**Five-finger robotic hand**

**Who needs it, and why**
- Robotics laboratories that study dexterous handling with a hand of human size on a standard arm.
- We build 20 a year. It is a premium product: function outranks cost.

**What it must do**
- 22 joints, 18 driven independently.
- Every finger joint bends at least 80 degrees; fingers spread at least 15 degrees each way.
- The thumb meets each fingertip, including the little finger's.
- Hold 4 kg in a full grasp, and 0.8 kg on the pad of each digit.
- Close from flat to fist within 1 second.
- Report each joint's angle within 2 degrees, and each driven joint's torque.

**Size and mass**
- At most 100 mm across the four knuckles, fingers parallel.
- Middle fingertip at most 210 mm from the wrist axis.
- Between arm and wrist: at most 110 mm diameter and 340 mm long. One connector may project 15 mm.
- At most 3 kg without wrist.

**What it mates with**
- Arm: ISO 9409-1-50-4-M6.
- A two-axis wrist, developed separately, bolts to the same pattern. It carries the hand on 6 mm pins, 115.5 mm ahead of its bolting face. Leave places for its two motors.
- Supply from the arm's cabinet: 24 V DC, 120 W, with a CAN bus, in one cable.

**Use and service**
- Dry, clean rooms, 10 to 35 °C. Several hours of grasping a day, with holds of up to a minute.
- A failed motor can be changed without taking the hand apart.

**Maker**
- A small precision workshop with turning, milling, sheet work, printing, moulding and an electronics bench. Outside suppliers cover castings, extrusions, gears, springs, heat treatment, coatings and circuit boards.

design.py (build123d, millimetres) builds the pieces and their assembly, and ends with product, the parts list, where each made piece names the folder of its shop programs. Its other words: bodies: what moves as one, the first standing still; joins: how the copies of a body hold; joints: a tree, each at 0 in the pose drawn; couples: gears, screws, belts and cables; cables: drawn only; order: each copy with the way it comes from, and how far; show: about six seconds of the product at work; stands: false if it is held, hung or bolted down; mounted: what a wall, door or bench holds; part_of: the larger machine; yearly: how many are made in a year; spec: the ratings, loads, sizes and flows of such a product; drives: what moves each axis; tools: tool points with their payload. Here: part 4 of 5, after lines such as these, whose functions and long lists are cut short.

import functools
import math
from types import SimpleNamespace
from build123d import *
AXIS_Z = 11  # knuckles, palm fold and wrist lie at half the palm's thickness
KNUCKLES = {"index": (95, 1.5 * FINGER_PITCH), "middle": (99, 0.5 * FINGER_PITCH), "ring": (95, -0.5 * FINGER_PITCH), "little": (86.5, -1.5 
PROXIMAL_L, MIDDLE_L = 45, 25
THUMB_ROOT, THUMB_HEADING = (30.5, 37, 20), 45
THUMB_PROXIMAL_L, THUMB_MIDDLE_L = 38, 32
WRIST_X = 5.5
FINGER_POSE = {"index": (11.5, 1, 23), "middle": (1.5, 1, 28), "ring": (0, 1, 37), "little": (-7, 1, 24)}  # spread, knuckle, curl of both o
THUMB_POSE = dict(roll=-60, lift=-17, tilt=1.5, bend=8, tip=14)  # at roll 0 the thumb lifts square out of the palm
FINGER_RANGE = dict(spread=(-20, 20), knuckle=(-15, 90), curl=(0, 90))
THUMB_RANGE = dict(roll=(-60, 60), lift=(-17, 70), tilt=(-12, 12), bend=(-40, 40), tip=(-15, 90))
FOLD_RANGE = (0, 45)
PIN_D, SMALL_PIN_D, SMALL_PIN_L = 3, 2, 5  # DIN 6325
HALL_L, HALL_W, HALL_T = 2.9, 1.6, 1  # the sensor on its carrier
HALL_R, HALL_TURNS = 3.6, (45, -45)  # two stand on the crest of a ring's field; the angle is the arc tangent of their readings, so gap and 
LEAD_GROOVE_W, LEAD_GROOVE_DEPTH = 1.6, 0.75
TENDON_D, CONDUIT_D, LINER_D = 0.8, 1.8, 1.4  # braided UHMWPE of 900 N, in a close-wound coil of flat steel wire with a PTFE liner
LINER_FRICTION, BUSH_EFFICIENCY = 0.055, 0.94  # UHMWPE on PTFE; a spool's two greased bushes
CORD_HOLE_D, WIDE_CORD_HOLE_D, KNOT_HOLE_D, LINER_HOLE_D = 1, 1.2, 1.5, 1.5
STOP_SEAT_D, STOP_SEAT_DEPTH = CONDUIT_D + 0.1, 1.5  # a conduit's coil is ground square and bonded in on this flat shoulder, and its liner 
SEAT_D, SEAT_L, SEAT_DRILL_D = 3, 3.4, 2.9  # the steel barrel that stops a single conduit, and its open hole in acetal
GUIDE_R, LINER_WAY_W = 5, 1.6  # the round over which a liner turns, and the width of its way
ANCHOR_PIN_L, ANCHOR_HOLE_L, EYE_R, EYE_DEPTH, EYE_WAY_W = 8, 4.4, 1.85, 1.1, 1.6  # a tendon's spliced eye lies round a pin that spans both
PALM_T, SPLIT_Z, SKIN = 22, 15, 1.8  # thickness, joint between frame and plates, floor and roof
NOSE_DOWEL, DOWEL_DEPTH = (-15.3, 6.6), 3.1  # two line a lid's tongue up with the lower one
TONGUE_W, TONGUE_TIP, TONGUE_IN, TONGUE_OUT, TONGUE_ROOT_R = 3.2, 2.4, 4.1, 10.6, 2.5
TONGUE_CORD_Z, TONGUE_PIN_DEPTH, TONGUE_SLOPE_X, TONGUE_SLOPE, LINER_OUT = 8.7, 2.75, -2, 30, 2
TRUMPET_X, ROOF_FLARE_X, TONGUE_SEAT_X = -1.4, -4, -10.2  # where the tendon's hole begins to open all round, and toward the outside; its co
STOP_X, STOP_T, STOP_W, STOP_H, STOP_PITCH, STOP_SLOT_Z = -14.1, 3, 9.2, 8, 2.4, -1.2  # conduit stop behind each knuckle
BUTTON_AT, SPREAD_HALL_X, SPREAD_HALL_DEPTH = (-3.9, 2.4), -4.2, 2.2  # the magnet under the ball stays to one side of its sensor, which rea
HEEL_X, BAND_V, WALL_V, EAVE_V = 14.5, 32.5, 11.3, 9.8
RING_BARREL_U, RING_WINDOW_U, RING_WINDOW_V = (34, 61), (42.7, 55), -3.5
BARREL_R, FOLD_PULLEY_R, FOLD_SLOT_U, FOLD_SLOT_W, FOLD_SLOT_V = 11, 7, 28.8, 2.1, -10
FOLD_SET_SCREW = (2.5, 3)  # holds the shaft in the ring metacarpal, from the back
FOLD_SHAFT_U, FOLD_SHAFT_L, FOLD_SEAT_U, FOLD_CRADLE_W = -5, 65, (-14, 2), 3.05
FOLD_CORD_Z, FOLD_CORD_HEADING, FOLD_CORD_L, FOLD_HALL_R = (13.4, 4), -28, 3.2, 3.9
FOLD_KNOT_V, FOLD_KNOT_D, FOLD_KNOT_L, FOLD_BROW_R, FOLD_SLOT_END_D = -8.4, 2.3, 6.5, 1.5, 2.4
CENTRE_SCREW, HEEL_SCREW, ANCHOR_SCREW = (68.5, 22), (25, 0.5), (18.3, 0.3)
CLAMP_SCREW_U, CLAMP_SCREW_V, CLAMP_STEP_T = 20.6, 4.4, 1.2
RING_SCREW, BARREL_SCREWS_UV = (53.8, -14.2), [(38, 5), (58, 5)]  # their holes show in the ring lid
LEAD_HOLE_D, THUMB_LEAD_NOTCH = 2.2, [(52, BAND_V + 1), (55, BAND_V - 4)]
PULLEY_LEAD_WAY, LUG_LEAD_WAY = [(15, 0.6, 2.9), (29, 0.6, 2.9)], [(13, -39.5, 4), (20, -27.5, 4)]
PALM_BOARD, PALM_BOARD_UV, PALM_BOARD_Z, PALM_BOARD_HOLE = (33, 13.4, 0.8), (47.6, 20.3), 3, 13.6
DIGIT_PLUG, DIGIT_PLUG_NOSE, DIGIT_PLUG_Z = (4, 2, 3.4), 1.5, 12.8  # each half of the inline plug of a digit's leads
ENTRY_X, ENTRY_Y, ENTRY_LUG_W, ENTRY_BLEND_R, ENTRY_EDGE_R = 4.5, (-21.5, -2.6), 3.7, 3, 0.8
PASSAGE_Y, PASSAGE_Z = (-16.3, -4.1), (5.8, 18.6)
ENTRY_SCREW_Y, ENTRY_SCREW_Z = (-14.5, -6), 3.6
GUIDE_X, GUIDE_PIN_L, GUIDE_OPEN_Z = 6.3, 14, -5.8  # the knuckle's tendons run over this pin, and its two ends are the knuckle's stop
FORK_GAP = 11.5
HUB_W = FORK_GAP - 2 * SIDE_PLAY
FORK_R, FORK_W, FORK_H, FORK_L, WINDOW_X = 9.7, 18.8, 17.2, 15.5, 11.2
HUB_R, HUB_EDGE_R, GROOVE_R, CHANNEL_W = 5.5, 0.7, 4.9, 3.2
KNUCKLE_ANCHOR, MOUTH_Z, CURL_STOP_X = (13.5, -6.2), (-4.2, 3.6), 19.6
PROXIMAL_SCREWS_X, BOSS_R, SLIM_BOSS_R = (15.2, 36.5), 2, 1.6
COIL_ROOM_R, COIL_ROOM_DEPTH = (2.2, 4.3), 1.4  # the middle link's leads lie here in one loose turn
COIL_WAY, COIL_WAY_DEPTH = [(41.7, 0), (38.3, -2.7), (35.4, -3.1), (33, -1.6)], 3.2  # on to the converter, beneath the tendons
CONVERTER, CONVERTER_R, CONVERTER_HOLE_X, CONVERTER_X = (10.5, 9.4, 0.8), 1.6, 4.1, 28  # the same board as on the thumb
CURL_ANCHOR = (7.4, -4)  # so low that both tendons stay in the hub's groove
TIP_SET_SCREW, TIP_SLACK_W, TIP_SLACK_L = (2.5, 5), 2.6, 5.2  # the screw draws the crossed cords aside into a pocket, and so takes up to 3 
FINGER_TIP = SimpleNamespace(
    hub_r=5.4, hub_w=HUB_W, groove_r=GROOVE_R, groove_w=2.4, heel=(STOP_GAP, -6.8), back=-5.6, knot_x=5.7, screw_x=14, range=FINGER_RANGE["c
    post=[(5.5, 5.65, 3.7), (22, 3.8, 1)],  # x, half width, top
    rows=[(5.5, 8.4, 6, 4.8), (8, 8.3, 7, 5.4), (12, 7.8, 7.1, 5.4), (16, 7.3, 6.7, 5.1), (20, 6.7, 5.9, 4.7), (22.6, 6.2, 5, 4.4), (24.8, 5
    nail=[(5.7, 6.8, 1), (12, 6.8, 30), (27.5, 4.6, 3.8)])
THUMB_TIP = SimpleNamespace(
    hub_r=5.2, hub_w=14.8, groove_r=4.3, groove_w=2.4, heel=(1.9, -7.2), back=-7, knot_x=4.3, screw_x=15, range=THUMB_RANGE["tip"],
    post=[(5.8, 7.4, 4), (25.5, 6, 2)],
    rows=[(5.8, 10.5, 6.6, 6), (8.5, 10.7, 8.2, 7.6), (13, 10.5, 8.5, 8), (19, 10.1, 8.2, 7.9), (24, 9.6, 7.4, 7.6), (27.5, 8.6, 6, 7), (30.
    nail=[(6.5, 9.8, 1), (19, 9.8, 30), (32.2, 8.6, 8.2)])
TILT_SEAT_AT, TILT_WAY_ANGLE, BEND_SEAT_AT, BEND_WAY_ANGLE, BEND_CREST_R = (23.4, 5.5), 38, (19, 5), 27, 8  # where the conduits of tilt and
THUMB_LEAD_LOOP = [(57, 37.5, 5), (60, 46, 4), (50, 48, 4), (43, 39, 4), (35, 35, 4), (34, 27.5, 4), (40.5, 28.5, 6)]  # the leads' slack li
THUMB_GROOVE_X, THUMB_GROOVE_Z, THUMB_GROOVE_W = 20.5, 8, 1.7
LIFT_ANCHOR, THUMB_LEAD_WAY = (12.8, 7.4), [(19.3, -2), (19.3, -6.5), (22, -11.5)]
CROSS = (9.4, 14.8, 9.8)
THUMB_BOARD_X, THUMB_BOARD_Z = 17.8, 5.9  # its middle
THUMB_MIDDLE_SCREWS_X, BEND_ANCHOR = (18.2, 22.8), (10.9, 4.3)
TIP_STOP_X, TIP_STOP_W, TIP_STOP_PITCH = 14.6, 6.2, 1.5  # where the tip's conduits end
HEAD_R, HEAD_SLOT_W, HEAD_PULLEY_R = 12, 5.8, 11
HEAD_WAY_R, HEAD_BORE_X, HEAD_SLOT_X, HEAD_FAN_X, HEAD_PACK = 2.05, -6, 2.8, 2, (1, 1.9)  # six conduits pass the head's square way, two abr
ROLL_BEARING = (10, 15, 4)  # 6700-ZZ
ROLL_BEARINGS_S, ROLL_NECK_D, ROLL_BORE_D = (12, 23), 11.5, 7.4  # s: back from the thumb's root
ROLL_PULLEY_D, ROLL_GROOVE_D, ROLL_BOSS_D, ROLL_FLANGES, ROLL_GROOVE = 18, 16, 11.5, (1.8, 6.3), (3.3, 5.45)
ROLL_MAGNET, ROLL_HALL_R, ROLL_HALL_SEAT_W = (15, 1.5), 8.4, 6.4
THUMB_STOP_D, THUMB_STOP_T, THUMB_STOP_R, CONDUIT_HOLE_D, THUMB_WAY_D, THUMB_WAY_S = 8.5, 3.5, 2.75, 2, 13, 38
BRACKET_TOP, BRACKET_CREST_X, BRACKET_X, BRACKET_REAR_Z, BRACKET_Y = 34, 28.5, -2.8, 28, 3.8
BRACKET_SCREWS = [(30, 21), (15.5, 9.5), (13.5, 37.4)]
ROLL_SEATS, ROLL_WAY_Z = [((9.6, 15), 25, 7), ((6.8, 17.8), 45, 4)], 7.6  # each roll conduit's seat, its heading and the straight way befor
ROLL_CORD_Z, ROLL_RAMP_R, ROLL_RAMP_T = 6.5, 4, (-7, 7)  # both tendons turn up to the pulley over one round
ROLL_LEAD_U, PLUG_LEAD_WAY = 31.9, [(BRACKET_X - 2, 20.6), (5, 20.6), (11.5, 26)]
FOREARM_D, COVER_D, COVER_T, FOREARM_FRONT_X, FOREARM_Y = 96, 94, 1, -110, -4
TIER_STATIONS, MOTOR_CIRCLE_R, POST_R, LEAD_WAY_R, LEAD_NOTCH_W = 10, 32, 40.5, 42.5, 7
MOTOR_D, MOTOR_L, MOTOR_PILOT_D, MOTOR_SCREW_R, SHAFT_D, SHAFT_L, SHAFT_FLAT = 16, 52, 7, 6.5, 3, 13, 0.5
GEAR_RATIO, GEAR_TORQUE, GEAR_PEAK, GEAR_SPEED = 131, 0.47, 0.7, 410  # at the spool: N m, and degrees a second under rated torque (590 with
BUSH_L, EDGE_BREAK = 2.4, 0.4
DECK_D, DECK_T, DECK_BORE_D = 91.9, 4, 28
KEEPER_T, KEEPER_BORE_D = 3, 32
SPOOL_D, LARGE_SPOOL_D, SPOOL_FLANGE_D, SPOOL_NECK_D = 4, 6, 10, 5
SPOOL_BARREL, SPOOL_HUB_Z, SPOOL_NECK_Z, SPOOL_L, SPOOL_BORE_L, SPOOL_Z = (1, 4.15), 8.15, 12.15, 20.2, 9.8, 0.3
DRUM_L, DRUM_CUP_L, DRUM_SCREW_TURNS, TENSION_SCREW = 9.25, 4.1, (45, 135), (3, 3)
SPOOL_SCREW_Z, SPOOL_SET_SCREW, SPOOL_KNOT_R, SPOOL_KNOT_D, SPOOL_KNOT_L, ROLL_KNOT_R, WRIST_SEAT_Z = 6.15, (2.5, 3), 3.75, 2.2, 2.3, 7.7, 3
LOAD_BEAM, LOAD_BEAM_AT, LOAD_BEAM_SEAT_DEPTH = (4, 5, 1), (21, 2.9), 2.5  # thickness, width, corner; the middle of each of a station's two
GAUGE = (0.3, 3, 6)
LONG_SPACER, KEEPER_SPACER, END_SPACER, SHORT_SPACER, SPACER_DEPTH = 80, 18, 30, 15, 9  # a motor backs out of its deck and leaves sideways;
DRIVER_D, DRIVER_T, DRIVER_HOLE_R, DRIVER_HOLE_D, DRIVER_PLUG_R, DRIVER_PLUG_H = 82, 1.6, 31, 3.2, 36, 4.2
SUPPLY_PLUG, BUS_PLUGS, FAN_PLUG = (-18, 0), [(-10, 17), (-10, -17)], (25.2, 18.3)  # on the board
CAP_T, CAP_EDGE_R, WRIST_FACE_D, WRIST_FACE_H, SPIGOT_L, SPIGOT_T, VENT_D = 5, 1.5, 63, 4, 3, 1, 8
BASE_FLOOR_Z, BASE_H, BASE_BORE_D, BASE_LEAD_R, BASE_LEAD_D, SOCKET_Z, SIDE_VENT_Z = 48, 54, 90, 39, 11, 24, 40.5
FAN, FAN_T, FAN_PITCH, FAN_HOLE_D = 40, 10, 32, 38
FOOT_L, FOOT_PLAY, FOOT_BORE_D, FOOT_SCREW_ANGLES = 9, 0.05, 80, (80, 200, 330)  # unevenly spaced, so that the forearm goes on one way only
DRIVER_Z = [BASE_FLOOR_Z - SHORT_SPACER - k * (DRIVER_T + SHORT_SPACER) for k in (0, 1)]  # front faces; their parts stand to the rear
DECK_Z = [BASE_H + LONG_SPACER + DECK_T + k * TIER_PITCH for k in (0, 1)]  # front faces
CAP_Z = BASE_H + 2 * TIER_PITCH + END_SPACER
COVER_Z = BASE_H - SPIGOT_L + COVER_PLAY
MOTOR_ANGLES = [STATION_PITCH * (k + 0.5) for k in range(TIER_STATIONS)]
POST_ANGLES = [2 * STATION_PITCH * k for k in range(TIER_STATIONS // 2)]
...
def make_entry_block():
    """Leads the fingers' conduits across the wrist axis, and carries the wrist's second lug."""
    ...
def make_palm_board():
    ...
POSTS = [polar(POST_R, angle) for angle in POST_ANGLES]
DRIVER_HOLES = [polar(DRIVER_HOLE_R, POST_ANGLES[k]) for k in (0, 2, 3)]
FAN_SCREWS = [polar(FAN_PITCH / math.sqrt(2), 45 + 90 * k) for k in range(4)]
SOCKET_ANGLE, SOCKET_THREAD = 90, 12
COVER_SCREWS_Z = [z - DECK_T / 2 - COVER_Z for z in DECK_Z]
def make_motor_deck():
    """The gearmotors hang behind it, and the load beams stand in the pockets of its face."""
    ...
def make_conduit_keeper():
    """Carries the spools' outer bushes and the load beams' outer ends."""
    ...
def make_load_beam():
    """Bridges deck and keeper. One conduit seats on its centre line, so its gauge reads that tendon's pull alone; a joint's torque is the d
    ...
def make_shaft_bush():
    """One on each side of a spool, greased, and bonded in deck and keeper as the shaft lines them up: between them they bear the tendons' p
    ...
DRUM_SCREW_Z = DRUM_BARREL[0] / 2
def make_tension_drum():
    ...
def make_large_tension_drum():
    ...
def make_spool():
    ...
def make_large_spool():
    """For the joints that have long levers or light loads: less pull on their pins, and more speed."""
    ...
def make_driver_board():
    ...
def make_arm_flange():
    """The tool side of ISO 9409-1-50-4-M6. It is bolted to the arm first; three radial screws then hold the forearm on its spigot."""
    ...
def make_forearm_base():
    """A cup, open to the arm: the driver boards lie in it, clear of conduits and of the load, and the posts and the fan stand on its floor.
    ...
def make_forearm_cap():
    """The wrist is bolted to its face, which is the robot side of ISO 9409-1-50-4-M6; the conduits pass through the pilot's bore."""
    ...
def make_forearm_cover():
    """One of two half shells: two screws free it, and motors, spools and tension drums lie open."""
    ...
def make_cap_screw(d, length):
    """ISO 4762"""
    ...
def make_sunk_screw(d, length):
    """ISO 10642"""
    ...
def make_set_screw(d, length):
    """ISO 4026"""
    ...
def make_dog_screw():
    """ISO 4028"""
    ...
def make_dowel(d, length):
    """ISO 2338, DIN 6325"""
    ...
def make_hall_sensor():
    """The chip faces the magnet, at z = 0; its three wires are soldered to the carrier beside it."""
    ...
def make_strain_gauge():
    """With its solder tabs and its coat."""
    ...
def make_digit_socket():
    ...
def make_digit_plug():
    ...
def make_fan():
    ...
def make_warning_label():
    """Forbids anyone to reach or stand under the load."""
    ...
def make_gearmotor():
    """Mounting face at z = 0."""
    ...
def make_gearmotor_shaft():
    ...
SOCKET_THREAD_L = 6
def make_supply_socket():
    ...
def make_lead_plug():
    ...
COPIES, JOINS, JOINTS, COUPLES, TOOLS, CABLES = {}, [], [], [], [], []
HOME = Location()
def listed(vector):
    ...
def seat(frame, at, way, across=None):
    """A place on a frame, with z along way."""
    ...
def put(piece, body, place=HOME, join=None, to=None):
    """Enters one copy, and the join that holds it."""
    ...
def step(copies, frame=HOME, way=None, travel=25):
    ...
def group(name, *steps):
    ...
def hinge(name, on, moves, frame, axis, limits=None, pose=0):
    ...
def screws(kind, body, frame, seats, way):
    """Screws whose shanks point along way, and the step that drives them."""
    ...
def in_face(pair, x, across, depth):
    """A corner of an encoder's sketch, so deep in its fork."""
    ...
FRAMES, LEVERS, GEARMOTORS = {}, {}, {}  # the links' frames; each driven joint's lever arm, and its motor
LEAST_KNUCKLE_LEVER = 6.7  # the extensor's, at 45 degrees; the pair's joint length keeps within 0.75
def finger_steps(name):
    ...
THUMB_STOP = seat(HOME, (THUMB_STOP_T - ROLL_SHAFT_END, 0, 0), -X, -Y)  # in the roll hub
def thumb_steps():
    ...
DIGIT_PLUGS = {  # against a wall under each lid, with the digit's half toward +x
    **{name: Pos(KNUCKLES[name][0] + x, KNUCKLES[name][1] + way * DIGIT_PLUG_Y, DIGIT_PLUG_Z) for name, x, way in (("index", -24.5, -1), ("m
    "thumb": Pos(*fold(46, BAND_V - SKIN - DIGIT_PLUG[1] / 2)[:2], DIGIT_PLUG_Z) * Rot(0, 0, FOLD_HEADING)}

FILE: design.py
def palm_steps():
    little = "little metacarpal"
    hinge("palm fold", "palm", little, FOLD, -X, FOLD_RANGE)
    frame, ring, folding = put("Palm frame", "palm"), put("Ring metacarpal", "palm"), put("Little metacarpal", little)
    LEVERS["palm fold"] = FOLD_PULLEY_R + TENDON_D / 2
    bases, body = {"index": frame, "middle": frame, "ring": ring, "little": folding, "thumb": frame}, lambda name: little if name == "little" else "palm"
    noses = {name: Pos(*at, AXIS_Z) for name, at in KNUCKLES.items()}
    fold_sensor = put("Hall sensor", "palm", seat(FOLD, (RING_BARREL_U[0] + HALL_T + 0.1, FOLD_HALL_R, 0), -X, Z), "glue", ring)
    conduit_seat = lambda name, way, holder: step(put("Conduit seat", body(name), noses[name] * Pos(TONGUE_SEAT_X, 0, way * TONGUE_CORD_Z), "glue", holder), HOME, way * Z)

    def lid(piece, name):
        cover = put(piece, body(name))
        return [conduit_seat(name, -1, bases[name]), step([put("Lid dowel", body(name), Pos(*at, SPLIT_Z - SMALL_PIN_L / 2)) for at in nose_pair(name, NOSE_DOWEL)], HOME, Z),
                step(cover, HOME, Z), conduit_seat(name, 1, cover), screws("Screw M2x10", body(name), HOME, [(*at, LID_SEAT_Z[2]) for at in LID_SCREWS[name]], -Z)]

    return [
        step(frame), step(put("Palm board", "palm", PALM_BOARD_PLACE * Pos(0, 0, PALM_BOARD_Z)), HOME, Z),
        screws("Screw M2x3", "palm", HOME, [(*at, PALM_BOARD_Z + PALM_BOARD[2]) for at in BOARD_SCREWS], -Z),
        group("folding base", step(folding), step(put("Ring magnet", little, FOLD_MAGNET, "glue", folding), FOLD, X)), step("@folding base", FOLD, -Y, 40),
        step(ring, HOME, Z), step(fold_sensor, HOME, Z), step(put("Fold shaft", "palm", seat(FOLD, (FOLD_SHAFT_U, 0, 0), X)), FOLD, -X, 90),
        screws("Set screw M2.5x3", "palm", HOME, [(*FOLD_SET_SCREW_AT, AXIS_Z - PIN_D / 2 - FOLD_SET_SCREW[1])], Z),
        step([put("Hall sensor", body(name), seat(N, (SPREAD_HALL_X, 0, -TONGUE_IN - SPREAD_HALL_DEPTH), Z, X), "glue", bases[name]) for name, N in noses.items()], HOME, Z),
        step([put("Conduit stop", body(name), N * Pos(STOP_X, 0, 0)) for name, N in noses.items()], HOME, Z),
        *[each for name in KNUCKLES for each in (finger_steps(name), step(f"@{name} finger", HOME, Z, 40))],
        thumb_steps(), step("@thumb and bracket", HOME, Z, 45), screws("Sunk screw M3x8", "palm", HOME, [(*at, 0) for at in BRACKET_SCREWS], Z),
        *[step([put("Digit socket", body(name), place, "glue", bases[name]), put("Digit plug", body(name), place)], HOME, Z) for name, place in DIGIT_PLUGS.items()],
        step(put("Entry block", "palm"), HOME, -X), screws("Screw M2x16", "palm", HOME, [(ENTRY_X, y, ENTRY_SCREW_Z) for y in ENTRY_SCREW_Y], X),
        screws("Screw M2x5", "palm", HOME, [(*ANCHOR_SCREW, SPLIT_Z)], -Z),  # clamps the wrist's tendon when the hand is on its wrist
        *lid("Little lid", "little"), *lid("Ring lid", "ring"), screws("Screw M2x16", "palm", HOME, [(*RING_SCREW, RING_SEAT_Z), *[(*at, BACK_SEAT_Z) for at in BARREL_SCREWS]], Z),
        *lid("Index plate", "index"), *lid("Middle plate", "middle"),
        step(put("Centre plate", "palm"), HOME, Z), screws("Screw M2x16", "palm", HOME, [(*at, BACK_SEAT_Z) for at in BACK_SCREWS], Z),
        step(put("Heel plate", "palm"), HOME, Z), screws("Screw M3x10", "palm", HOME, [(*at, LID_SEAT_Z[3]) for at in (CENTRE_SCREW, HEEL_SCREW)], -Z),
        step(put("Lug plate", "palm"), HOME, Z), screws("Screw M2x10", "palm", HOME, [(*CLAMP_SCREWS[0], LID_SEAT_Z[2])], -Z),
        screws("Screw M2x5", "palm", HOME, [(*CLAMP_SCREWS[1], SPLIT_Z + CLAMP_STEP_T)], -Z), screws("Lug screw", "palm", HOME, [(*at, LUG_SEAT_Z) for at in LUG_SCREWS], -Z)]


FOREARM = Pos(FOREARM_FRONT_X - CAP_Z - CAP_T - WRIST_FACE_H, FOREARM_Y, FOREARM_D / 2) * Rot(0, 90, 0)  # z runs toward the hand
MOTORS = [  # round each tier from underneath, so that no conduit has to cross the bundle
    ["index spread", "index knuckle", "thumb roll", "thumb lift", "index curl", "ring curl", "little curl", "little spread", "ring spread"],
    ["middle spread", "thumb tilt", "thumb bend", "thumb tip", "middle curl", "palm fold", "little knuckle", "ring knuckle", "middle knuckle"]]
STATIONS = {joint: (tier, angle, FOREARM * Pos(0, 0, DECK_Z[tier]) * Rot(0, 0, angle)) for tier in (0, 1) for joint, angle in zip(MOTORS[tier], MOTOR_ANGLES)}
LOAD_BEAM_PLACES = {way: Pos(LOAD_BEAM_AT[0], way * LOAD_BEAM_AT[1], KEEPER_SPACER / 2) * Rot(turn, 0, 0) for way, turn in ((1, 0), (-1, 180))}  # on a station: the drum's stands on its head


def spool_r(joint):
    """To the tendon's middle."""
    return ((SPOOL_D if joint.endswith(("knuckle", "curl", "fold", "roll")) else LARGE_SPOOL_D) + TENDON_D) / 2


def posts(piece, z):
    return step([put(piece, "palm", FOREARM * Rot(0, 0, angle) * Pos(POST_R, 0, z)) for angle in POST_ANGLES], FOREARM, Z)


def tier_steps(tier):
    """A deck with its nine gearmotors and spools goes on the posts; then the load beams, and the keeper over them."""
    face = FOREARM * Pos(0, 0, DECK_Z[tier])
    deck, keeper = put("Motor deck", "palm", face), put("Conduit keeper", "palm", face * Pos(0, 0, KEEPER_SPACER))
    cases, seats, bushes, outer_bushes, spools, drums, set_screws, beams = ([] for _ in range(8))
    for joint in MOTORS[tier]:
        station, body = STATIONS[joint][2], f"{joint} spool"
        at = station * Pos(MOTOR_CIRCLE_R, 0, 0)
        GEARMOTORS[joint] = [put("Gearmotor", "palm", at * Pos(0, 0, -DECK_T)), put("Gearmotor shaft", body, at * Pos(0, 0, -DECK_T) * Rot(0, 0, -90))]
        cases.append(step(GEARMOTORS[joint], FOREARM, -Z, 30))
        seats += [put("Motor screw", "palm", at * Pos(0, way * MOTOR_SCREW_R, 0)) for way in (1, -1)]
        bushes.append(put("Shaft bush", "palm", seat(at, (0, 0, 0), -Z), "glue", deck))
        outer_bushes.append(put("Shaft bush", "palm", seat(at, (0, 0, KEEPER_SPACER + BUSH_L), -Z), "glue", keeper))
        small, hub = spool_r(joint) < LARGE_SPOOL_D / 2, at * Pos(0, 0, SPOOL_Z) * Rot(0, 0, -90)
        spools.append(put("Spool" if small else "Large spool", body, hub))
        drums.append(put("Tension drum" if small else "Large tension drum", body, hub * Pos(0, 0, SPOOL_HUB_Z)))
        set_screws.append(screws("Set screw M2.5x3", body, hub, [(0, SHAFT_D / 2 - SHAFT_FLAT + SPOOL_SET_SCREW[1], SPOOL_SCREW_Z)], -Y))
        set_screws += [screws("Tension screw", body, hub * Rot(0, 0, turn), [(SPOOL_NECK_D / 2 + TENSION_SCREW[1], 0, SPOOL_HUB_Z + DRUM_SCREW_Z)], -X) for turn in DRUM_SCREW_TURNS]
        for way, place in LOAD_BEAM_PLACES.items():
            beam, name = put("Load beam", "palm", station * place), f"{joint} {'inner' if way > 0 else 'outer'} beam"
            gauge = put("Strain gauge", "palm", station * place * Pos(LOAD_BEAM[0] / 2, 0, 0), "glue", beam)
            beams += [group(name, step(beam), step(gauge, station, X, 10)), step(f"@{name}", FOREARM, Z)]
        hinge(body, "palm", body, at, Z)
        COUPLES.append({"follows": body, "drive": joint, "ratio": round(LEVERS[joint] / spool_r(joint), 2), "cable": True})
    return [group(f"tier {tier + 1}", step(deck), *cases, step(seats, FOREARM, Z), step(bushes, FOREARM, Z), step(spools, FOREARM, Z), step(drums, FOREARM, Z), *set_screws), step(f"@tier {tier + 1}", FOREARM, Z, 75),
            posts("Keeper spacer", DECK_Z[tier]), *beams, step(keeper, FOREARM, Z), step(outer_bushes, FOREARM, Z)]


DRIVERS = [seat(FOREARM, (0, 0, z), -Z, X) for z in DRIVER_Z]


def forearm_steps():
    steps = [step(put("Forearm base", "palm", FOREARM)), posts("Long spacer", BASE_H), screws("Screw M5x12", "palm", FOREARM, [(*at, BASE_FLOOR_Z) for at in POSTS], Z),
             step(put("Fan", "palm", FOREARM * Pos(0, 0, BASE_H)), FOREARM, Z), screws("Screw M3x16", "palm", FOREARM, [(*at, BASE_H + FAN_T) for at in FAN_SCREWS], -Z)]
    for tier, next_posts in enumerate(("Long spacer", "End spacer")):
        steps += [*tier_steps(tier), posts(next_posts, DECK_Z[tier] + KEEPER_SPACER + KEEPER_T)]
    steps += [step(put("Forearm cap", "palm", FOREARM * Pos(0, 0, CAP_Z)), FOREARM, Z), screws("Sunk screw M5x12", "palm", FOREARM, [(*at, CAP_Z + CAP_T) for at in POSTS], -Z)]
    for z, place in zip(DRIVER_Z, DRIVERS):
        steps += [step([put("Short spacer", "palm", FOREARM * Pos(*at, z)) for at in DRIVER_HOLES], FOREARM, -Z, 55), step(put("Driver board", "palm", place), FOREARM, -Z, 55)]
    steps += [screws("Screw M3x10", "palm", FOREARM, [(*at, DRIVER_Z[1] - DRIVER_T) for at in DRIVER_HOLES], Z), screws("Supply socket", "palm", FOREARM * Rot(0, 0, SOCKET_ANGLE), [(FOREARM_D / 2, 0, SOCKET_Z)], -X)]
    for shell in (FOREARM * Pos(0, 0, COVER_Z) * Rot(0, 0, turn) for turn in (0, 180)):
        steps += [step(put("Forearm cover", "palm", shell), shell, Y, 55), screws("Screw M2x5", "palm", shell, [(0, COVER_D / 2, z) for z in COVER_SCREWS_Z], -Y)]
    return group("forearm", *steps, step(put("Warning label", "palm", FOREARM, "glue", "Forearm base-1"), FOREARM, -X), step(put("Arm flange", "palm", FOREARM), FOREARM, -Z),
                 *[screws("Sunk screw M3x8", "palm", FOREARM * Rot(0, 0, angle), [(FOREARM_D / 2, 0, FOOT_L / 2)], -X) for angle in FOOT_SCREW_ANGLES])


FINGER_TIE, THUMB_TIE, PLUG_AT = ((-29, -6.5, 12), (10.2, 12)), ((-24.5, 13, 17.5), (11.4, 6)), (-18, 46)
ORDER = [*palm_steps(), forearm_steps(), step("@forearm", HOME, -X),
         step([put("Finger bundle tie", "palm", Pos(*FINGER_TIE[0])), put("Thumb bundle tie", "palm", Pos(*THUMB_TIE[0])), put("Lead plug", "palm", Pos(*PLUG_AT, 0) * Rot(0, 0, 78))], HOME, Z)]


# ---- Conduits, tendons and leads

STEEL, ORANGE, LINER = "#58585c steel", "#e0782a plastic", "#aab4e6 plastic"
RED, YELLOW, BLUE, WHITE, BLACK, GREY = "#c8281e plastic", "#f0b428 plastic", "#3c64d2 plastic", "white plastic", "black plastic", "#46464b rubber"


def on(link, *points):
    """Corners of a run, on one link."""
    return [(link[0], point(link[1], *at)) for at in points]


EYE = (SMALL_PIN_D + TENDON_D) / 2
PALM, FOLDING, ARM = ("palm", HOME), ("little metacarpal", HOME), ("palm", FOREARM)


def band(u, v, z=PALM_BOARD_Z + PALM_BOARD[2]):
    """A place across the palm's hinge; without z, on the palm board."""
    return (*fold(u, v)[:2], z)


def bends(corners):
    """How far a run turns at each of its corners."""
    legs = [b - a for (_, a), (_, b) in zip(corners, corners[1:])]
    return [a.get_angle(b) for a, b in zip(legs, legs[1:])]


def cable(d, finish, corners, radius=None):
    """A run through corners, each rounded as far as the room between them allows."""
    spots, through = [at for _, at in corners], []
    wants = [0, *[(radius or 4 * d) * math.tan(math.radians(angle) / 2) for angle in bends(corners)], 0]
    for k, leg in enumerate(b - a for a, b in zip(spots, spots[1:])):
        fit, way = min(1, leg.length / max(wants[k] + wants[k + 1], 1e-6)), leg.normalized()
        start, end = spots[k] + way * wants[k] * fit, spots[k + 1] - way * wants[k + 1] * fit
        ends = [(corners[k][0], start), (corners[k + 1][0], end)] if (end - start).length > 0.5 else [(corners[k + (k == len(spots) - 2)][0], (start + end) / 2)]
        for body, at in ends:
            if not through or math.dist(through[-1][1], at) > 0.3:
                through.append([body, listed(at), listed(way)])
    CABLES.append({"d": d, "finish": finish, "through": through})


WRAP = {}  # the degrees through which the worse of a joint's two tendons slides in its liner


def tendon(joint, way, conduit, cord, lined=(), more_wrap=0):
    """One of a joint's two tendons: from its spool, through its conduit and the liner that runs on from it, to its knot or eye.
    The conduit is solid from its load beam to its stop. more_wrap: what the joints on its way add when they are fully bent."""
    tier, _, frame = STATIONS[joint]
    deck, r, (x, y, z) = ("palm", frame), (6.2, 9.6)[tier], point(LOAD_BEAM_PLACES[way], 0, 0, CORD_Z - KEEPER_SPACER / 2)
    seated, rising = x - LOAD_BEAM[0] / 2 + LOAD_BEAM_SEAT_DEPTH, way * r * math.pi / 2 / TIER_STATIONS
    inside = on(deck, (seated, y, z), (x - LOAD_BEAM[0] / 2 - 0.6, y, z), (r, rising, z), (r, rising, CAP_Z + CAP_T + WRIST_FACE_H + 4 - DECK_Z[tier]))
    spool = on((f"{joint} spool", frame), (MOTOR_CIRCLE_R, way * spool_r(joint), z))
    cable(CONDUIT_D, STEEL, inside + conduit)
    lined and cable(LINER_D, LINER, conduit[-1:] + lined)
    cable(TENDON_D, ORANGE, spool + on(deck, (x + LOAD_BEAM[0] / 2, y, z)) + inside[1:] + conduit + [*lined] + cord, 4 * CONDUIT_D)
    WRAP[joint] = max(WRAP.get(joint, 0), sum(bends(inside + conduit + [*lined])) + more_wrap)


def encoder_lead(link, pair):
    """Wires an encoder's second sensor to its first, and gives the start of their lead."""
    depth, ends = LEAD_GROOVE_DEPTH / 2, hall_ends(pair.axis_x, pair.bearing, -1)
    cable(0.7, YELLOW, on(link, *[in_face(pair, *at, depth) for at in ends]))
    return on(link, *[in_face(pair, *at, depth) for at in ends[:1] * pair.between + pair.lead])


def entry(column, layer):
    """Through the tie and the entry block, in a stack of five columns and six layers."""
    (x, y, _), z = FINGER_TIE[0], 7 + 2 * layer
    tied, wide = y + 2 * (2 - column), sum(PASSAGE_Y) / 2 + 2.3 * (2 - column)
    return on(PALM, (x - 10, tied, z), (x + 5, tied, z), (ENTRY_X - 3, wide, z)), wide


def across_palm(name, k, z):
    """From the entry block to the front of a metacarpal, as the k-th of a finger's six."""
    column = ("index", "middle", "ring", "fold", "little").index(name)
    start, y = entry(column, k)
    if name == "index":
        return start + on(PALM, (24, y, z), band(68, 26, z))
    if name == "middle":
        return start + on(PALM, (27, y, z), (62, 17.5, z))
    if name == "ring":
        lane, level = (0, 2, 4, 5, 3, 1)[k], AXIS_Z + math.copysign(3.2, k - 2.5)  # three pass under the fold's shaft, and three over it
        u = RING_WINDOW_U[0] + 2 + 1.7 * lane
        return start + on(PALM, (28.4, y, z), band(u - 0.6, 15.5, (z + level) / 2), band(u + 0.3, 3, level), (*fold_at_y(KNUCKLES[name][1] + 0.9 * (lane - 1), u=u + 1.2)[:2], level))
    u = 6.5 + 1.9 * k
    return start + on(PALM, (22 + 1.2 * k, y, z), band(u, 2, 7.8)) + on(FOLDING, band(u + 0.3, 0.3 * k - 9.3, 7.8), (46, 0.8 * k - 35.4, 7 + 1.4 * k))


def finger_cables(name):
    N, B, P, M, D = FRAMES[name]
    groove, end, high, stop = GROOVE_R + TENDON_D / 2, PROXIMAL_L, TONGUE_CORD_Z, STOP_X
    eye, (pin_x, pin_z), round_guide = (KNUCKLE_ANCHOR[0] - 0.7 * EYE, 0, KNUCKLE_ANCHOR[1] + 0.7 * EYE), CURL_ANCHOR, (PIN_D + TENDON_D) / 2
    over_guide, round_boss = (PIN_D + CONDUIT_D) / 2, SLIM_BOSS_R + CONDUIT_D / 2
    liner = lambda z, turn: on(N, *[(TRUMPET_X + (GUIDE_R + LINER_D / 2) * math.tan(math.radians(abs(turn)) / 2) + dx, 0, z + dz) for dx, dz in ((0, 0), polar(TONGUE_TIP + LINER_OUT, turn))])
    seated = lambda way: on(N, (stop - 7, way * STOP_PITCH, 0), (stop, way * STOP_PITCH, 0))
    spread = lambda way: on(N, (-10.9, way * STOP_PITCH, 0)) + on(B, (*polar(10.2, way * 150), 0), (*polar(10.6, way * 128), 0), (-3.6, way * 11.6, 0), (0, way * 11.6, 0), (0, way * 2, 0))
    through_knuckle = {  # side by side through the ball and over the guide pin, with the knuckle's tendons between them
        1: on(N, (stop - 3, 0, 1.65), (stop + 3, 0.3, 1.4)) + on(B, (1.5, 1.05, 0.6), (GUIDE_X, 1.4, over_guide)) + on(P, (CURL_STOP_X - 4, 0.4, round_boss), (CURL_STOP_X, 0, STOP_PITCH)),
        -1: on(N, (stop - 3, 0, -0.25), (stop + 3, -0.2, -0.25)) + on(B, (1.5, -1.05, 0.6), (GUIDE_X + 0.6, -1.4, over_guide + 0.5)) + on(P, (13.6, -0.8, -round_boss), (CURL_STOP_X, 0, -STOP_PITCH))}
    curl = lambda way: on(P, (CURL_STOP_X + 2, 0, way * STOP_PITCH), (end - 1.5, 0, way * (groove + 0.1)))
    runs = [
        ("knuckle", -1, on(N, (-25, 0, -5), (-18, 0, -high), (TONGUE_SEAT_X, 0, -high)), on(P, eye), liner(-high, 14)),
        ("spread", -1, seated(-1), spread(-1)),
        ("curl", -1, through_knuckle[-1], curl(-1) + on(M, (1.5, 0, -groove - 0.2), (pin_x, 0, pin_z - EYE))),
        ("curl", 1, through_knuckle[1], curl(1) + on(M, (2.7, 0, groove + 0.2), (pin_x + 0.9 * EYE, 0, pin_z + 0.4 * EYE)), (), FINGER_RANGE["knuckle"][1]),
        ("spread", 1, seated(1), spread(1)),
        ("knuckle", 1, on(N, (-19, 0, high - 0.6), (-15.5, 0, high), (TONGUE_SEAT_X, 0, high)), on(B, (GUIDE_X + round_guide + 0.2, 0, 1)) + on(P, eye), liner(high, -47))]
    for k, (joint, way, conduit, *rest) in enumerate(runs):
        tendon(f"{name} {joint}", way, across_palm(name, k, 7 + 2 * k) + conduit, *rest)
    for way in (1, -1):
        y, knot = way * 0.85, FINGER_TIP.knot_x - (KNOT_HOLE_D - TENDON_D) / 2
        boss = [(PROXIMAL_SCREWS_X[1], y, -BOSS_R - 0.4), *[(PROXIMAL_SCREWS_X[1] + BOSS_R + 0.3, y, -BOSS_R), (end - groove + 0.4, y, groove)] * (way > 0)]  # both are looped round the screw's boss
        cable(TENDON_D, ORANGE, on(P, *boss, (end, y, way * (groove + 0.2))) + on(M, (2, y, way * groove), (MIDDLE_L - 1.5, y, -way * (groove + 0.2))) + on(D, (2.4, 0, -way * (groove + 0.2)), (knot, 0, -way * (groove - 0.5)), (knot, -TENDON_D / 2, 0)))
    beside = FORK_GAP / 2 + 0.35
    to_board = lambda along, y, way: on(P, (CONVERTER_X + along * CONVERTER_HOLE_X, y, way * 1.6), (CONVERTER_X + along * CONVERTER_HOLE_X, y, way * CONVERTER[2] / 2))
    through_stop = lambda y, z: on(P, (13, y, z + 2.6), (17.2, y, z + 2), (17.6, y, z + 0.3), (CURL_STOP_X, y + 0.8, z + 0.3), (CURL_STOP_X + 3.2, y + 0.8, z + 0.5))
    cable(0.7, YELLOW, encoder_lead(P, KNUCKLE_ENCODER) + on(P, (WINDOW_X + 0.6, 2, 2.8)) + through_stop(-1.9, -0.4) + to_board(-1, -3, 1))
    for k, pair in enumerate((CURL_ENCODER, TIP_ENCODER)):
        y, deep = 0.35 + 0.7 * k - HUB_W / 2, 0.45 + 0.7 * k - COIL_WAY_DEPTH
        across = encoder_lead(M, pair) + on(M, *[(pair.lead[-1][0], 1.1, 0), (HUB_R + 0.9, -1.1, -0.4)] * k, (HUB_R + 0.9, -beside, -0.4 * k), (COIL_ROOM_R[1], -beside, -0.4 * k))
        coil = on(P, *[(end + px, y, pz) for px, pz in (polar(4.1 - 0.12 * n, FINGER_POSE[name][2] + 45 * n) for n in range(1, 11))])  # it opens as the joint bends
        cable(0.7, YELLOW, across + coil + on(P, (COIL_WAY[0][0], y, 0), *[(px, deep, pz) for px, pz in COIL_WAY]) + to_board(1, -2 - k, -1))
    plug, carrier, inward = (N[0], DIGIT_PLUGS[name]), DIGIT_PLUG[0], (KNUCKLES[name][1] - DIGIT_PLUGS[name].position.Y) / 2
    inlet = {
        "index": on(PALM, band(57, 26), band(57, 26, 6), (62, 26, 9)),
        "middle": on(PALM, band(57, 14.6), band(57, 14.6, 6), band(62, 17, 6), (66, 17.5, 11)),
        "ring": on(PALM, band(41, 14.6), band(41, 14.6, 16), band(44, 11, 16.5), band(44, -7, 16.5)),
        "little": on(PALM, band(38, 14.6), band(38, 14.6, 6), (31, -4, 5.4), (24, -16, 5.4), band(4.8, 7, 15.5), band(4.8, 0, 16)) + on(FOLDING, band(5, -10.5, 16), (41, -35, 14.5), (46.5, -35.8, 13))}[name]
    shift = lambda run, d: [(body, at + Vector(d, 0, 0)) for body, at in run]
    for d, finish in ((0, WHITE), (1.2, BLUE if name == "little" else RED)):  # supply pair and bus pair
        y = 0.6 * d - 0.36
        cable(0.7, finish, shift(inlet, d) + on(plug, (-carrier - 1, 0, 2 * y), (-carrier, 0, 2 * y)))
        cable(0.7, finish, on(plug, (carrier, 0, 2 * y), (carrier + 0.4, 0, 2 * y), (carrier + 0.8, inward, 2 * y)) + on(N, (stop - 4.5, y, 3.2), (stop + 3, y, 3)) + on(B, (-5, y, 1.45), (2, y, 1.45), (GUIDE_X, y - 1.2, 3.7)) + through_stop(y - 1.6, 0.3) + to_board(-1 if d == 0 else 1, y - 1.5, 1))
    low = -TONGUE_IN - HALL_T / 2
    cable(0.7, YELLOW, shift(inlet, 2.4) + on(N, (stop - 7, 0, low), (SPREAD_HALL_X - HALL_L - 0.4, 0, low), (SPREAD_HALL_X - HALL_L / 2, 0, low + HALL_T - SPREAD_HALL_DEPTH)))


def fold_cables():
    r, holes = FOLD_PULLEY_R + TENDON_D / 2, ("palm", FOLD_CORD)
    for way, z, layer, knot_z in zip((1, -1), FOLD_CORD_Z, (3, 0), (SPLIT_Z - AXIS_Z, SPLIT_Z - AXIS_Z - FOLD_KNOT_L)):
        start, y = entry(3, layer)
        over = [(FOLD_SLOT_U, 3, way * (r + 0.2)), (FOLD_SLOT_U, FOLD_KNOT_V + 1.2, way * r), (FOLD_SLOT_U, FOLD_KNOT_V, way * (r - 1.2)), (FOLD_SLOT_U, FOLD_KNOT_V, knot_z)]
        lined = on(holes, (0.4, 0, z)) + on(("palm", FOLD), (FOLD_SLOT_U, WALL_V - 2.5, z - AXIS_Z + (1.8 if way > 0 else -0.1)))
        tendon("palm fold", way, start + on(PALM, (19, y, 7 + 2 * layer)) + on(holes, (-FOLD_CORD_L - 4, 0, z), (-FOLD_CORD_L, 0, z)), on((FOLDING[0], FOLD), *over), lined)
    cable(0.7, YELLOW, on(PALM, band(34.6, FOLD_HALL_R + HALL_W / 2, AXIS_Z), band(34.5, 10.4, 14), band(34.5, 10.4, 17), band(43.5, 10.4, 17), band(43.5, 15, 8), band(43.5, 15)))

def thumb_cables():
    R, H, P, C, M, D = FRAMES["thumb"]
    (tie_x, tie_y, tie_z), end, top, groove = THUMB_TIE[0], THUMB_PROXIMAL_L, THUMB_GROOVE_Z + LINER_D / 2, THUMB_TIP.groove_r + TENDON_D / 2
    rim_r, (abreast, stacked), crest = HEAD_PULLEY_R + 0.5, HEAD_PACK, bend_way_x(top)
    core = lambda y, z: on(H, (-11, y, z), (0, y, z))
    conduits, liners, cords = {}, {}, {}  # each conduit runs on to the link before its joint
    for way, (rim, inner), tilt_seat in zip((1, -1), LIFT_CORD_HOLES, TILT_SEATS):
        tilt, bend, pair = (P[0], P[1] * tilt_seat), (P[0], P[1] * Rot(90 - way * 90, 0, 0) * BEND_SEAT), way * (CONDUIT_D / 2 + 0.05)
        conduits["lift", way] = []
        liners["lift", way] = on(H, (inner[0] - 4, way * THUMB_STOP_R, -0.5), (inner[0] + 0.4, way * THUMB_STOP_R, 0), (rim[0] + 0.1, rim[1] + way * 0.2, 0), (rim[0] + 2, way * (rim_r + 0.2), 0))
        cords["lift", way] = on(H, (1.5 - way, way * (rim_r + 0.2), 0)) + on(P, (9, way * LIFT_ANCHOR[1], 0), (LIFT_ANCHOR[0] - EYE, way * LIFT_ANCHOR[1], 0))
        conduits["tilt", way] = core(way * abreast, 0) + on(tilt, ((abreast - TILT_SEAT_AT[1]) / polar(1, TILT_WAY_ANGLE)[1], 0, 0), (0, 0, 0))
        liners["tilt", way] = on(tilt, (6.4, 0, 0))
        cords["tilt", way] = on(tilt, (9, 0, 0)) + on(C, (-3.6, way * 13, 0), (0, way * 13, 0), (0, way * 4.5, 0))
        conduits["bend", way] = core(abreast, way * stacked) + on(P, (bend_way_x(stacked), abreast, way * stacked)) + on(bend, (-SEAT_D, 0, 0), (0, 0, 0))
        liners["bend", way] = on(P, (crest, 0, way * top), (end - 4, 0, way * top))
        cords["bend", way] = on(P, (end + 4.5, 0, way * top)) + on(M, (BEND_ANCHOR[0] - 3.5, 0, way * (BEND_ANCHOR[1] + 1.4)), (BEND_ANCHOR[0] - EYE, 0, way * (BEND_ANCHOR[1] + 0.5)))
        conduits["tip", way] = core(-abreast, way * stacked) + on(P, (20, -abreast, way * stacked), (28, 0, pair)) + on(C, (0, 0, pair)) + on(M, (10, 0, way * TIP_STOP_PITCH), (TIP_STOP_X, 0, way * TIP_STOP_PITCH))
        liners["tip", way] = on(M, (TIP_STOP_X + STOP_T / 2, 0, way * TIP_STOP_PITCH))
        cords["tip", way] = on(M, (THUMB_MIDDLE_SCREWS_X[0], 0, way * 2.1)) + on(D, (0, 0, way * (groove + 0.2)), (THUMB_TIP.knot_x, 0, way * groove), (THUMB_TIP.knot_x, 0, 0))
    order, stop = THUMB_STOP_ORDER, (H[0], H[1] * THUMB_STOP)
    more = {"lift": 0, **dict.fromkeys(("tilt", "bend", "tip"), THUMB_RANGE["lift"][1] - abs(THUMB_POSE["lift"]))}
    more["tip"] += THUMB_RANGE["bend"][1] - THUMB_POSE["bend"]
    seats = {key: (ROLL.inverse() * stop[1] * Pos(*at)).position for key, at in zip(order, THUMB_STOP_HOLES)}
    for k, key in enumerate(sorted(order, key=lambda key: seats[key].Y)):
        at, (_, t, z) = THUMB_STOP_HOLES[order.index(key)], seats[key]
        y, high = 1.35 * (k - 3.5), math.copysign(1.1, z)
        run = on(PALM, (tie_x - 10, tie_y + y, tie_z + 0.9 + high), (tie_x + 4, tie_y + y, tie_z + 0.9 + high), (BRACKET_X - 3, 11.6 + y, THUMB_ROOT[2] + high))
        held = on(stop, (*at, THUMB_STOP_T - STOP_SEAT_DEPTH if key[0] == "lift" else -1))
        conduit = run + on(R, (-ROLL_SHAFT_END - 8 + 0.5 * t, t, z)) + held + conduits[key]  # they twist with the roll
        tendon(f"thumb {key[0]}", key[1], conduit, cords[key], liners[key], more[key[0]])
    s, r, low = -ROLL_BEARINGS_S[0] - ROLL_BEARING[2] - ROLL_GROOVE_Z, (ROLL_GROOVE_D + TENDON_D) / 2, ROLL_CORD_Z
    for way, (a, b, c, d) in zip((-1, 1), ROLL_WAYS):
        run = on(PALM, (tie_x - 10, tie_y + way, tie_z - 2), (tie_x + 4, tie_y + way, tie_z - 2), (a[0] - 3, a[1], low), (*b, low), (*c, low))
        wrap = on((H[0], ROLL), (s, way * (r + 0.2), -3.4), (s, way * (r + 0.2), 3.4), (s, way * 3.4, r + 0.2), (s, 0, r))
        tendon("thumb roll", way, run, wrap, on(PALM, (*d, low)) + on(R, (0.2 - PULLEY_ROOM_S[1], way * 4.4, low + 2.3 - THUMB_ROOT[2])))
        sensor = point(ROLL * Rot(HALL_TURNS[0] * way, 0, 0), HALL_T / 2 - PULLEY_ROOM_S[0], 0, -ROLL_HALL_R - HALL_W / 2)
        cable(0.7, YELLOW, on(PALM, sensor, (sensor.X, sensor.Y, 4), band(ROLL_LEAD_U + 0.5 * way, BAND_V + 7, 4), band(ROLL_LEAD_U + 0.5 * way, 27, 4.6), band(38, 26, 6), band(39 + way, 26)))
    rear, front = THUMB_BOARD_X - CONVERTER_HOLE_X, THUMB_BOARD_X + CONVERTER_HOLE_X
    to_board = lambda y, z: on(M, (11, 1.25 * y, z), (12.4, 1.25 * y, 2), (12.6, y / 2, 3.4), (rear, y / 2, 4.2), (rear, y / 2, THUMB_BOARD_Z))
    through_cross = lambda y, z: on(C, (-CROSS[0] / 2 - 1, y, z), (0, y, z)) + to_board(y, z)
    cable(0.7, YELLOW, encoder_lead(M, BEND_ENCODER) + to_board(1.5, 0.8))
    behind = THUMB_TIP_ENCODER.lead[-1][0] - 0.4
    cable(0.7, YELLOW, encoder_lead(M, THUMB_TIP_ENCODER) + on(M, (behind, 6.8, 0), (behind, 0.9, 0), (behind - 0.6, 0.9, 1.6), (front, 1.1, 3.4), (front, 1.1, THUMB_BOARD_Z)))
    cable(0.7, YELLOW, encoder_lead(P, TILT_ENCODER) + on(P, (*TILT_ENCODER.lead[-1], 0)) + through_cross(1.4, 0))
    starts = [*[through_cross(-1.4, z)[::-1] + on(P, (end - 12, -2.4, z), (22, -2.8, 1.9 + z)) for z in (-0.42, 0.42)],
              encoder_lead(P, LIFT_ENCODER) + on(P, (*LIFT_ENCODER.lead[-1], 2.5), (17, -2.8, 2.3))]
    plug, ((u0, v0), (u1, v1)) = ("palm", DIGIT_PLUGS["thumb"]), THUMB_LEAD_NOTCH
    for k, (start, finish) in enumerate(zip(starts, (RED, BLUE, ORANGE))):
        z, pole, (aside, level) = SPLIT_Z - 2.7 + 0.9 * k, 0.9 * (k - 1), ((0.4, 1.5), (0.4, 2.3), (-0.4, 2.3))[k]
        loop = on(PALM, *[(x, y, low + 0.85 * k) for x, y, low in THUMB_LEAD_LOOP], band(u0 - 0.5, v0 + 2, z - 1), band(u0, v0, z), band(u1 - 1, v1, z))
        cable(0.8, finish, start + on(P, *[(x + aside, min(y, -2.8), level) for x, y in THUMB_LEAD_WAY], (21 - k, -14, 0.5 * k)) + loop + on(plug, (DIGIT_PLUG[0] + 1.5, 0, pole), (DIGIT_PLUG[0], 0, pole)))
        cable(0.8, finish, on(plug, (-DIGIT_PLUG[0], 0, pole), (-DIGIT_PLUG[0] - 2.2, -0.4, pole)) + on(PALM, band(40.5 + k, 26, 7), band(40.5 + 1.3 * k, 26)))


def wrist_leads():
    """Three leads for the wrist's sensors, which lie loose while the wrist is off."""
    low = ROLL_WAY_Z - 1.6
    plug = on(PALM, band(42, 26), band(41, 25.5, 6), band(ROLL_LEAD_U, 25.5, 5.2), band(ROLL_LEAD_U, BAND_V + 7, 5.2), *[(*at, low) for at in PLUG_LEAD_WAY[::-1]], (-15, 23.5, 5), (-21.4, 32, 3), (-20.6, 39, 1.8), (*PLUG_AT, 1.4))
    start, end = PULLEY_LEAD_WAY
    long = on(PALM, band(44, 26), band(43, 24, 6), band(32, 24, 5), (31, 0.6, 3.4), end, start, (WRIST_X, 0.6, 1.9), (-3, 0.6, 1.9), (-6.5, 2.5, 4), (-12.5, -4, 3.5), (-17.5, -13, 3), (-21.5, -25, 2), (-21, -38, 1.5))
    start, end = LUG_LEAD_WAY
    short = on(PALM, band(40, 14.6), band(39, 15, 6), (30, -5, 4.6), (22.5, -20, 4), end, start, (5.5, -49, 2))
    for run, finishes, ends in ((plug, (ORANGE, YELLOW, RED), ()), (long, (RED, YELLOW, BLUE, ORANGE), ((-19, -53.5), (-11.5, -55.5), (-12.5, -57.5), (-10, -57))), (short, (BLUE, RED, YELLOW), ((-1.5, -60), (-2.5, -62), (2, -63)))):
        for k, finish in enumerate(finishes):
            lay = Vector(0.45, 0.45, 0) * math.cos(2 * math.pi * k / len(finishes)) + Z * 0.45 * math.sin(2 * math.pi * k / len(finishes))
            cable(0.8, finish, [(body, at + lay) for body, at in run] + (on(PALM, (*ends[k], 0.5)) if ends else []), 10)
    for sleeve in (((-21, 33.5, 2.7), (-20.9, 36.6, 2.2)), ((-20.7, 37.8, 2), (-19.8, 41.2, 1.7)), ((-18.3, -15.5, 2.8), (-21.2, -25, 2))):
        cable(2.6, GREY, on(PALM, *sleeve))


def forearm_cables():
    """A station's motor and two gauges share one plug on their tier's board. Each board has its own supply pair; the bus runs from the socket through both boards to the palm."""
    at = lambda r, angle, z: (*polar(r, angle), z)
    faces, rim = [z - DRIVER_T - DRIVER_PLUG_H for z in DRIVER_Z], (DRIVER_D + BASE_BORE_D) / 4
    on_board = lambda tier, x, y, z: on(("palm", DRIVERS[tier]), (x, y, DRIVER_T + z))
    for tier, angle, frame in STATIONS.values():
        way = min(LEAD_ANGLES, key=lambda lead: abs(lead - angle))
        side_ = math.copysign(1, way - angle)
        for k, finish in enumerate((RED, BLACK, WHITE, WHITE)):
            r, lane, back = LEAD_WAY_R - 2 + k, way - side_ * (0.8 + 1.5 * tier), DECK_Z[tier] - DECK_T - MOTOR_L
            motor = on(("palm", frame), *[(MOTOR_CIRCLE_R + 5, 2 * k - 1, z - DECK_Z[tier]) for z in (back, back - 5)]) + on(ARM, at(r, lane, back - 8))
            face, y, level = LOAD_BEAM_AT[0] + LOAD_BEAM[0] / 2 + GAUGE[0], (-1) ** k * LOAD_BEAM_AT[1], KEEPER_SPACER / 2 + k - 2.5
            gauge = on(("palm", frame), (face, y, level), (face + 1.2, y, level), (face + 1.2, side_ * 6, level)) + on(ARM, at(MOTOR_CIRCLE_R - 3, lane, DECK_Z[tier] + level), at(r, lane, DECK_Z[tier] + level))
            down = on(ARM, at(r, lane, BASE_FLOOR_Z - 3), at(rim, lane, DRIVER_Z[0] + 4), at(rim, lane, faces[tier] + 1), at(DRIVER_PLUG_R + 2, lane, faces[tier]), *[at(DRIVER_PLUG_R, angle + side_ * 2 * (k - 1.5), faces[tier] - z) for z in (4, 0)])
            cable(0.9, finish, (gauge if finish == WHITE else motor) + down)
    pole, gap = FOREARM_D / 2 - SOCKET_THREAD_L, SOCKET_Z - 3
    round_board = lambda angle, start: on(ARM, at(rim - 4, angle, start), at(rim, angle, start), at(rim, angle, faces[1] + 1), at(rim - 5, angle, faces[1]), at(rim - 8, angle, faces[1] - 4))
    for way, finish in ((1, RED), (-1, BLACK)):
        for tier in (0, 1):
            x, y, z = SUPPLY_PLUG[0], SUPPLY_PLUG[1] + way * 1.5, SOCKET_Z + 2 - 4 * tier
            start = on(ARM, (way * 2, pole, z), (way * 2, pole - 2.5, z), (way * 2 - 4, pole - 5, gap - 2 * tier), *[at(rim - 5 + way, angle, gap - 2 * tier) for angle in (125, 155)])
            cable(1.6, finish, start + round_board(170 + way * 1.2, gap - 2) * tier + on_board(tier, x - 17, y - 4, 8) + on_board(tier, x - 17, y, 2.5) + on_board(tier, x - 7, y, 2.5))
    bus = lambda tier, plug, y=0: [*on_board(tier, BUS_PLUGS[plug][0] + y, BUS_PLUGS[plug][1], DRIVER_PLUG_H + 4), *on_board(tier, BUS_PLUGS[plug][0] + y, BUS_PLUGS[plug][1], DRIVER_PLUG_H)]
    for way, finish in ((1, YELLOW), (-1, BLUE)):
        cable(0.8, finish, on(ARM, (way * 0.6, pole, SOCKET_Z), (way * 0.6, pole - 3, SOCKET_Z)) + round_board(72 + way * 0.7, gap) + bus(1, 1, way * 0.6))
        cable(0.8, finish, bus(1, 0, way * 0.6)[::-1] + round_board(216 + way * 0.7, gap)[::-1] + bus(0, 0, way * 0.6))
    lane, (start, y) = LEAD_ANGLES[-1] + 2.5, entry(3, 2)  # past the empty stations
    for way, finish in ((1, RED), (-1, BLACK)):
        cable(0.9, finish, on(ARM, (FAN / 2, way * 0.6 - 8, BASE_H + FAN_T / 2), at(BASE_LEAD_R - 2, lane + way, BASE_H + FAN_T / 2), at(BASE_LEAD_R - 2, lane + way, BASE_FLOOR_Z - 3), at(rim, lane + way, DRIVER_Z[0] + 4), at(rim, lane + way, faces[0] - 5))
              + [*on_board(0, FAN_PLUG[0], FAN_PLUG[1] + way * 0.6, DRIVER_PLUG_H + 4), *on_board(0, FAN_PLUG[0], FAN_PLUG[1] + way * 0.6, DRIVER_PLUG_H)])
    up = on(ARM, at(rim, 104, faces[0] - 5), at(rim, 104, DRIVER_Z[0] + 4), at(BASE_LEAD_R - 3, 108, BASE_FLOOR_Z - 3), at(BASE_LEAD_R - 3, 108, BASE_H + FAN_T + 6), (0, 0, BASE_H + FAN_T + 16), (0, 0, CAP_Z + CAP_T + WRIST_FACE_H + 4))
    cable(1.6, GREY, bus(0, 1)[::-1] + up + start + on(PALM, (26, y, 11), band(37, 18, 11), band(37, 14.6, 7), band(37, 14.6)))


for finger in KNUCKLES:
    finger_cables(finger)
fold_cables()
thumb_cables()
wrist_leads()
forearm_cables()


def drive(joint):
    """What its gearmotor gives at the joint: through spool, bushes and the bends of its conduit, on the least lever of its range."""
    passed = BUSH_EFFICIENCY * math.exp(-LINER_FRICTION * math.radians(WRAP[joint]))
    gain = passed * (LEAST_KNUCKLE_LEVER if joint.endswith("knuckle") else LEVERS[joint]) / spool_r(joint)
    return {"joint": joint, "by": GEARMOTORS[joint], "rated": round(GEAR_TORQUE * gain, 2), "peak": round(GEAR_PEAK * gain, 2), "speed": round(GEAR_SPEED * spool_r(joint) / LEVERS[joint]), "brake": False}


def copies(piece, shape):
    return [place * shape for _, place in COPIES[piece]]


if __name__ == "__main__":
    assembly = Compound(children=[
        *copies("Palm frame", make_palm_frame()),  # Palm frame
        *copies("Index plate", make_index_plate()),  # Index plate
        *copies("Middle plate", make_middle_plate()),  # Middle plate
        *copies("Centre plate", make_centre_plate()),  # Centre plate
        *copies("Heel plate", make_heel_plate()),  # Heel plate
        *copies("Lug plate", make_lug_plate()),  # Lug plate
        *copies("Ring metacarpal", make_ring_metacarpal()),  # Ring metacarpal
        *copies("Ring lid", make_ring_lid()),  # Ring lid
        *copies("Little metacarpal", make_little_metacarpal()),  # Little metacarpal
        *copies("Little lid", make_little_lid()),  # Little lid
        *copies("Entry block", make_entry_block()),  # Entry block
        *copies("Wrist pulley", make_wrist_pulley()),  # Wrist pulley
        *copies("Conduit stop", make_conduit_stop()),  # Conduit stop
        *copies("Conduit seat", make_conduit_seat()),  # Conduit seat
        *copies("Palm board", make_palm_board()),  # Palm board
        *copies("Knuckle ball", make_knuckle_ball()),  # Knuckle ball
        *copies("Stub axle", make_stub_axle()),  # Stub axle
        *copies("Pivot pin", make_pivot_pin()),  # Pivot pin
        *copies("Joint pin", make_joint_pin()),  # Joint pin
        *copies("Thumb pin", make_thumb_pin()),  # Thumb pin
        *copies("Proximal sensor half", make_proximal_sensor_half()),  # Proximal sensor half
        *copies("Proximal plain half", make_proximal_plain_half()),  # Proximal plain half
        *copies("Middle sensor half", make_middle_sensor_half()),  # Middle sensor half
        *copies("Middle plain half", make_middle_plain_half()),  # Middle plain half
        *copies("Pad", make_pad()),  # Pad
        *copies("Distal core", make_distal_core()),  # Distal core
        *copies("Fingertip", make_fingertip()),  # Fingertip
        *copies("Fingernail", make_fingernail()),  # Fingernail
        *copies("Converter board", make_converter_board()),  # Converter board
        *copies("Thumb bracket", make_thumb_bracket()),  # Thumb bracket
        *copies("Thumb conduit stop", make_thumb_conduit_stop()),  # Thumb conduit stop
        *copies("Tip conduit stop", make_tip_conduit_stop()),  # Tip conduit stop
        *copies("Roll hub", make_roll_hub()),  # Roll hub
        *copies("Roll pulley", make_roll_pulley()),  # Roll pulley
        *copies("Thumb upper half", make_thumb_upper_half()),  # Thumb upper half
        *copies("Thumb lower half", make_thumb_lower_half()),  # Thumb lower half
        *copies("Thumb cross", make_thumb_cross()),  # Thumb cross
        *copies("Thumb sensor half", make_thumb_sensor_half()),  # Thumb sensor half
        *copies("Thumb plain half", make_thumb_plain_half()),  # Thumb plain half
        *copies("Thumb core", make_thumb_core()),  # Thumb core
        *copies("Thumb tip", make_thumb_tip()),  # Thumb tip
        *copies("Thumbnail", make_thumbnail()),  # Thumbnail
        *copies("Arm flange", make_arm_flange()),  # Arm flange
        *copies("Forearm base", make_forearm_base()),  # Forearm base
        *copies("Motor deck", make_motor_deck()),  # Motor deck
        *copies("Conduit keeper", make_conduit_keeper()),  # Conduit keeper
        *copies("Shaft bush", make_shaft_bush()),  # Shaft bush
        *copies("Load beam", make_load_beam()),  # Load beam
        *copies("Spool", make_spool()),  # Spool
        *copies("Large spool", make_large_spool()),  # Large spool
        *copies("Tension drum", make_tension_drum()),  # Tension drum
        *copies("Large tension drum", make_large_tension_drum()),  # Large tension drum
        *copies("Driver board", make_driver_board()),  # Driver board
        *copies("Forearm cover", make_forearm_cover()),  # Forearm cover
        *copies("Forearm cap", make_forearm_cap()),  # Forearm cap
        *copies("Hall sensor", make_hall_sensor()),  # Hall sensor
        *copies("Gearmotor", make_gearmotor()),  # Gearmotor
        *copies("Gearmotor shaft", make_gearmotor_shaft()),  # Gearmotor shaft
        *copies("Supply socket", make_supply_socket()),  # Supply socket
        *copies("Lead plug", make_lead_plug()),  # Lead plug
        *copies("Digit socket", make_digit_socket()),  # Digit socket
        *copies("Digit plug", make_digit_plug()),  # Digit plug
        *copies("Strain gauge", make_strain_gauge()),  # Strain gauge
        *copies("Fan", make_fan()),  # Fan
        *copies("Warning label", make_warning_label()),  # Warning label
        *copies("Screw M2x3", make_cap_screw(2, 3)),  # Screw M2x3
        *copies("Screw M2x5", make_cap_screw(2, 5)),  # Screw M2x5
        *copies("Screw M2x6", make_cap_screw(2, 6)),  # Screw M2x6
        *copies("Screw M2x8", make_cap_screw(2, 8)),  # Screw M2x8
        *copies("Screw M2x10", make_cap_screw(2, 10)),  # Screw M2x10
        *copies("Screw M2x16", make_cap_screw(2, 16)),  # Screw M2x16
        *copies("Screw M2.5x8", make_cap_screw(2.5, 8)),  # Screw M2.5x8
        *copies("Screw M3x10", make_cap_screw(3, 10)),  # Screw M3x10
        *copies("Screw M3x16", make_cap_screw(3, 16)),  # Screw M3x16
        *copies("Screw M5x12", make_cap_screw(5, 12)),  # Screw M5x12
        *copies("Lug screw", make_cap_screw(2.5, 12)),  # Lug screw
        *copies("Sunk screw M3x8", make_sunk_screw(3, 8)),  # Sunk screw M3x8
        *copies("Sunk screw M5x12", make_sunk_screw(5, 12)),  # Sunk screw M5x12
        *copies("Motor screw", make_sunk_screw(2, 6)),  # Motor screw
        *copies("Dog screw", make_dog_screw()),  # Dog screw
        *copies("Set screw M2.5x5", make_set_screw(*TIP_SET_SCREW)),  # Set screw M2.5x5
        *copies("Set screw M2.5x3", make_set_screw(*SPOOL_SET_SCREW)),  # Set screw M2.5x3
        *copies("Tension screw", make_set_screw(*TENSION_SCREW)),  # Tension screw
        *copies("Spread pin", make_dowel(SMALL_PIN_D, SMALL_PIN_L)),  # Spread pin
        *copies("Lid dowel", make_dowel(SMALL_PIN_D, SMALL_PIN_L)),  # Lid dowel
        *copies("Anchor pin", make_dowel(SMALL_PIN_D, ANCHOR_PIN_L)),  # Anchor pin
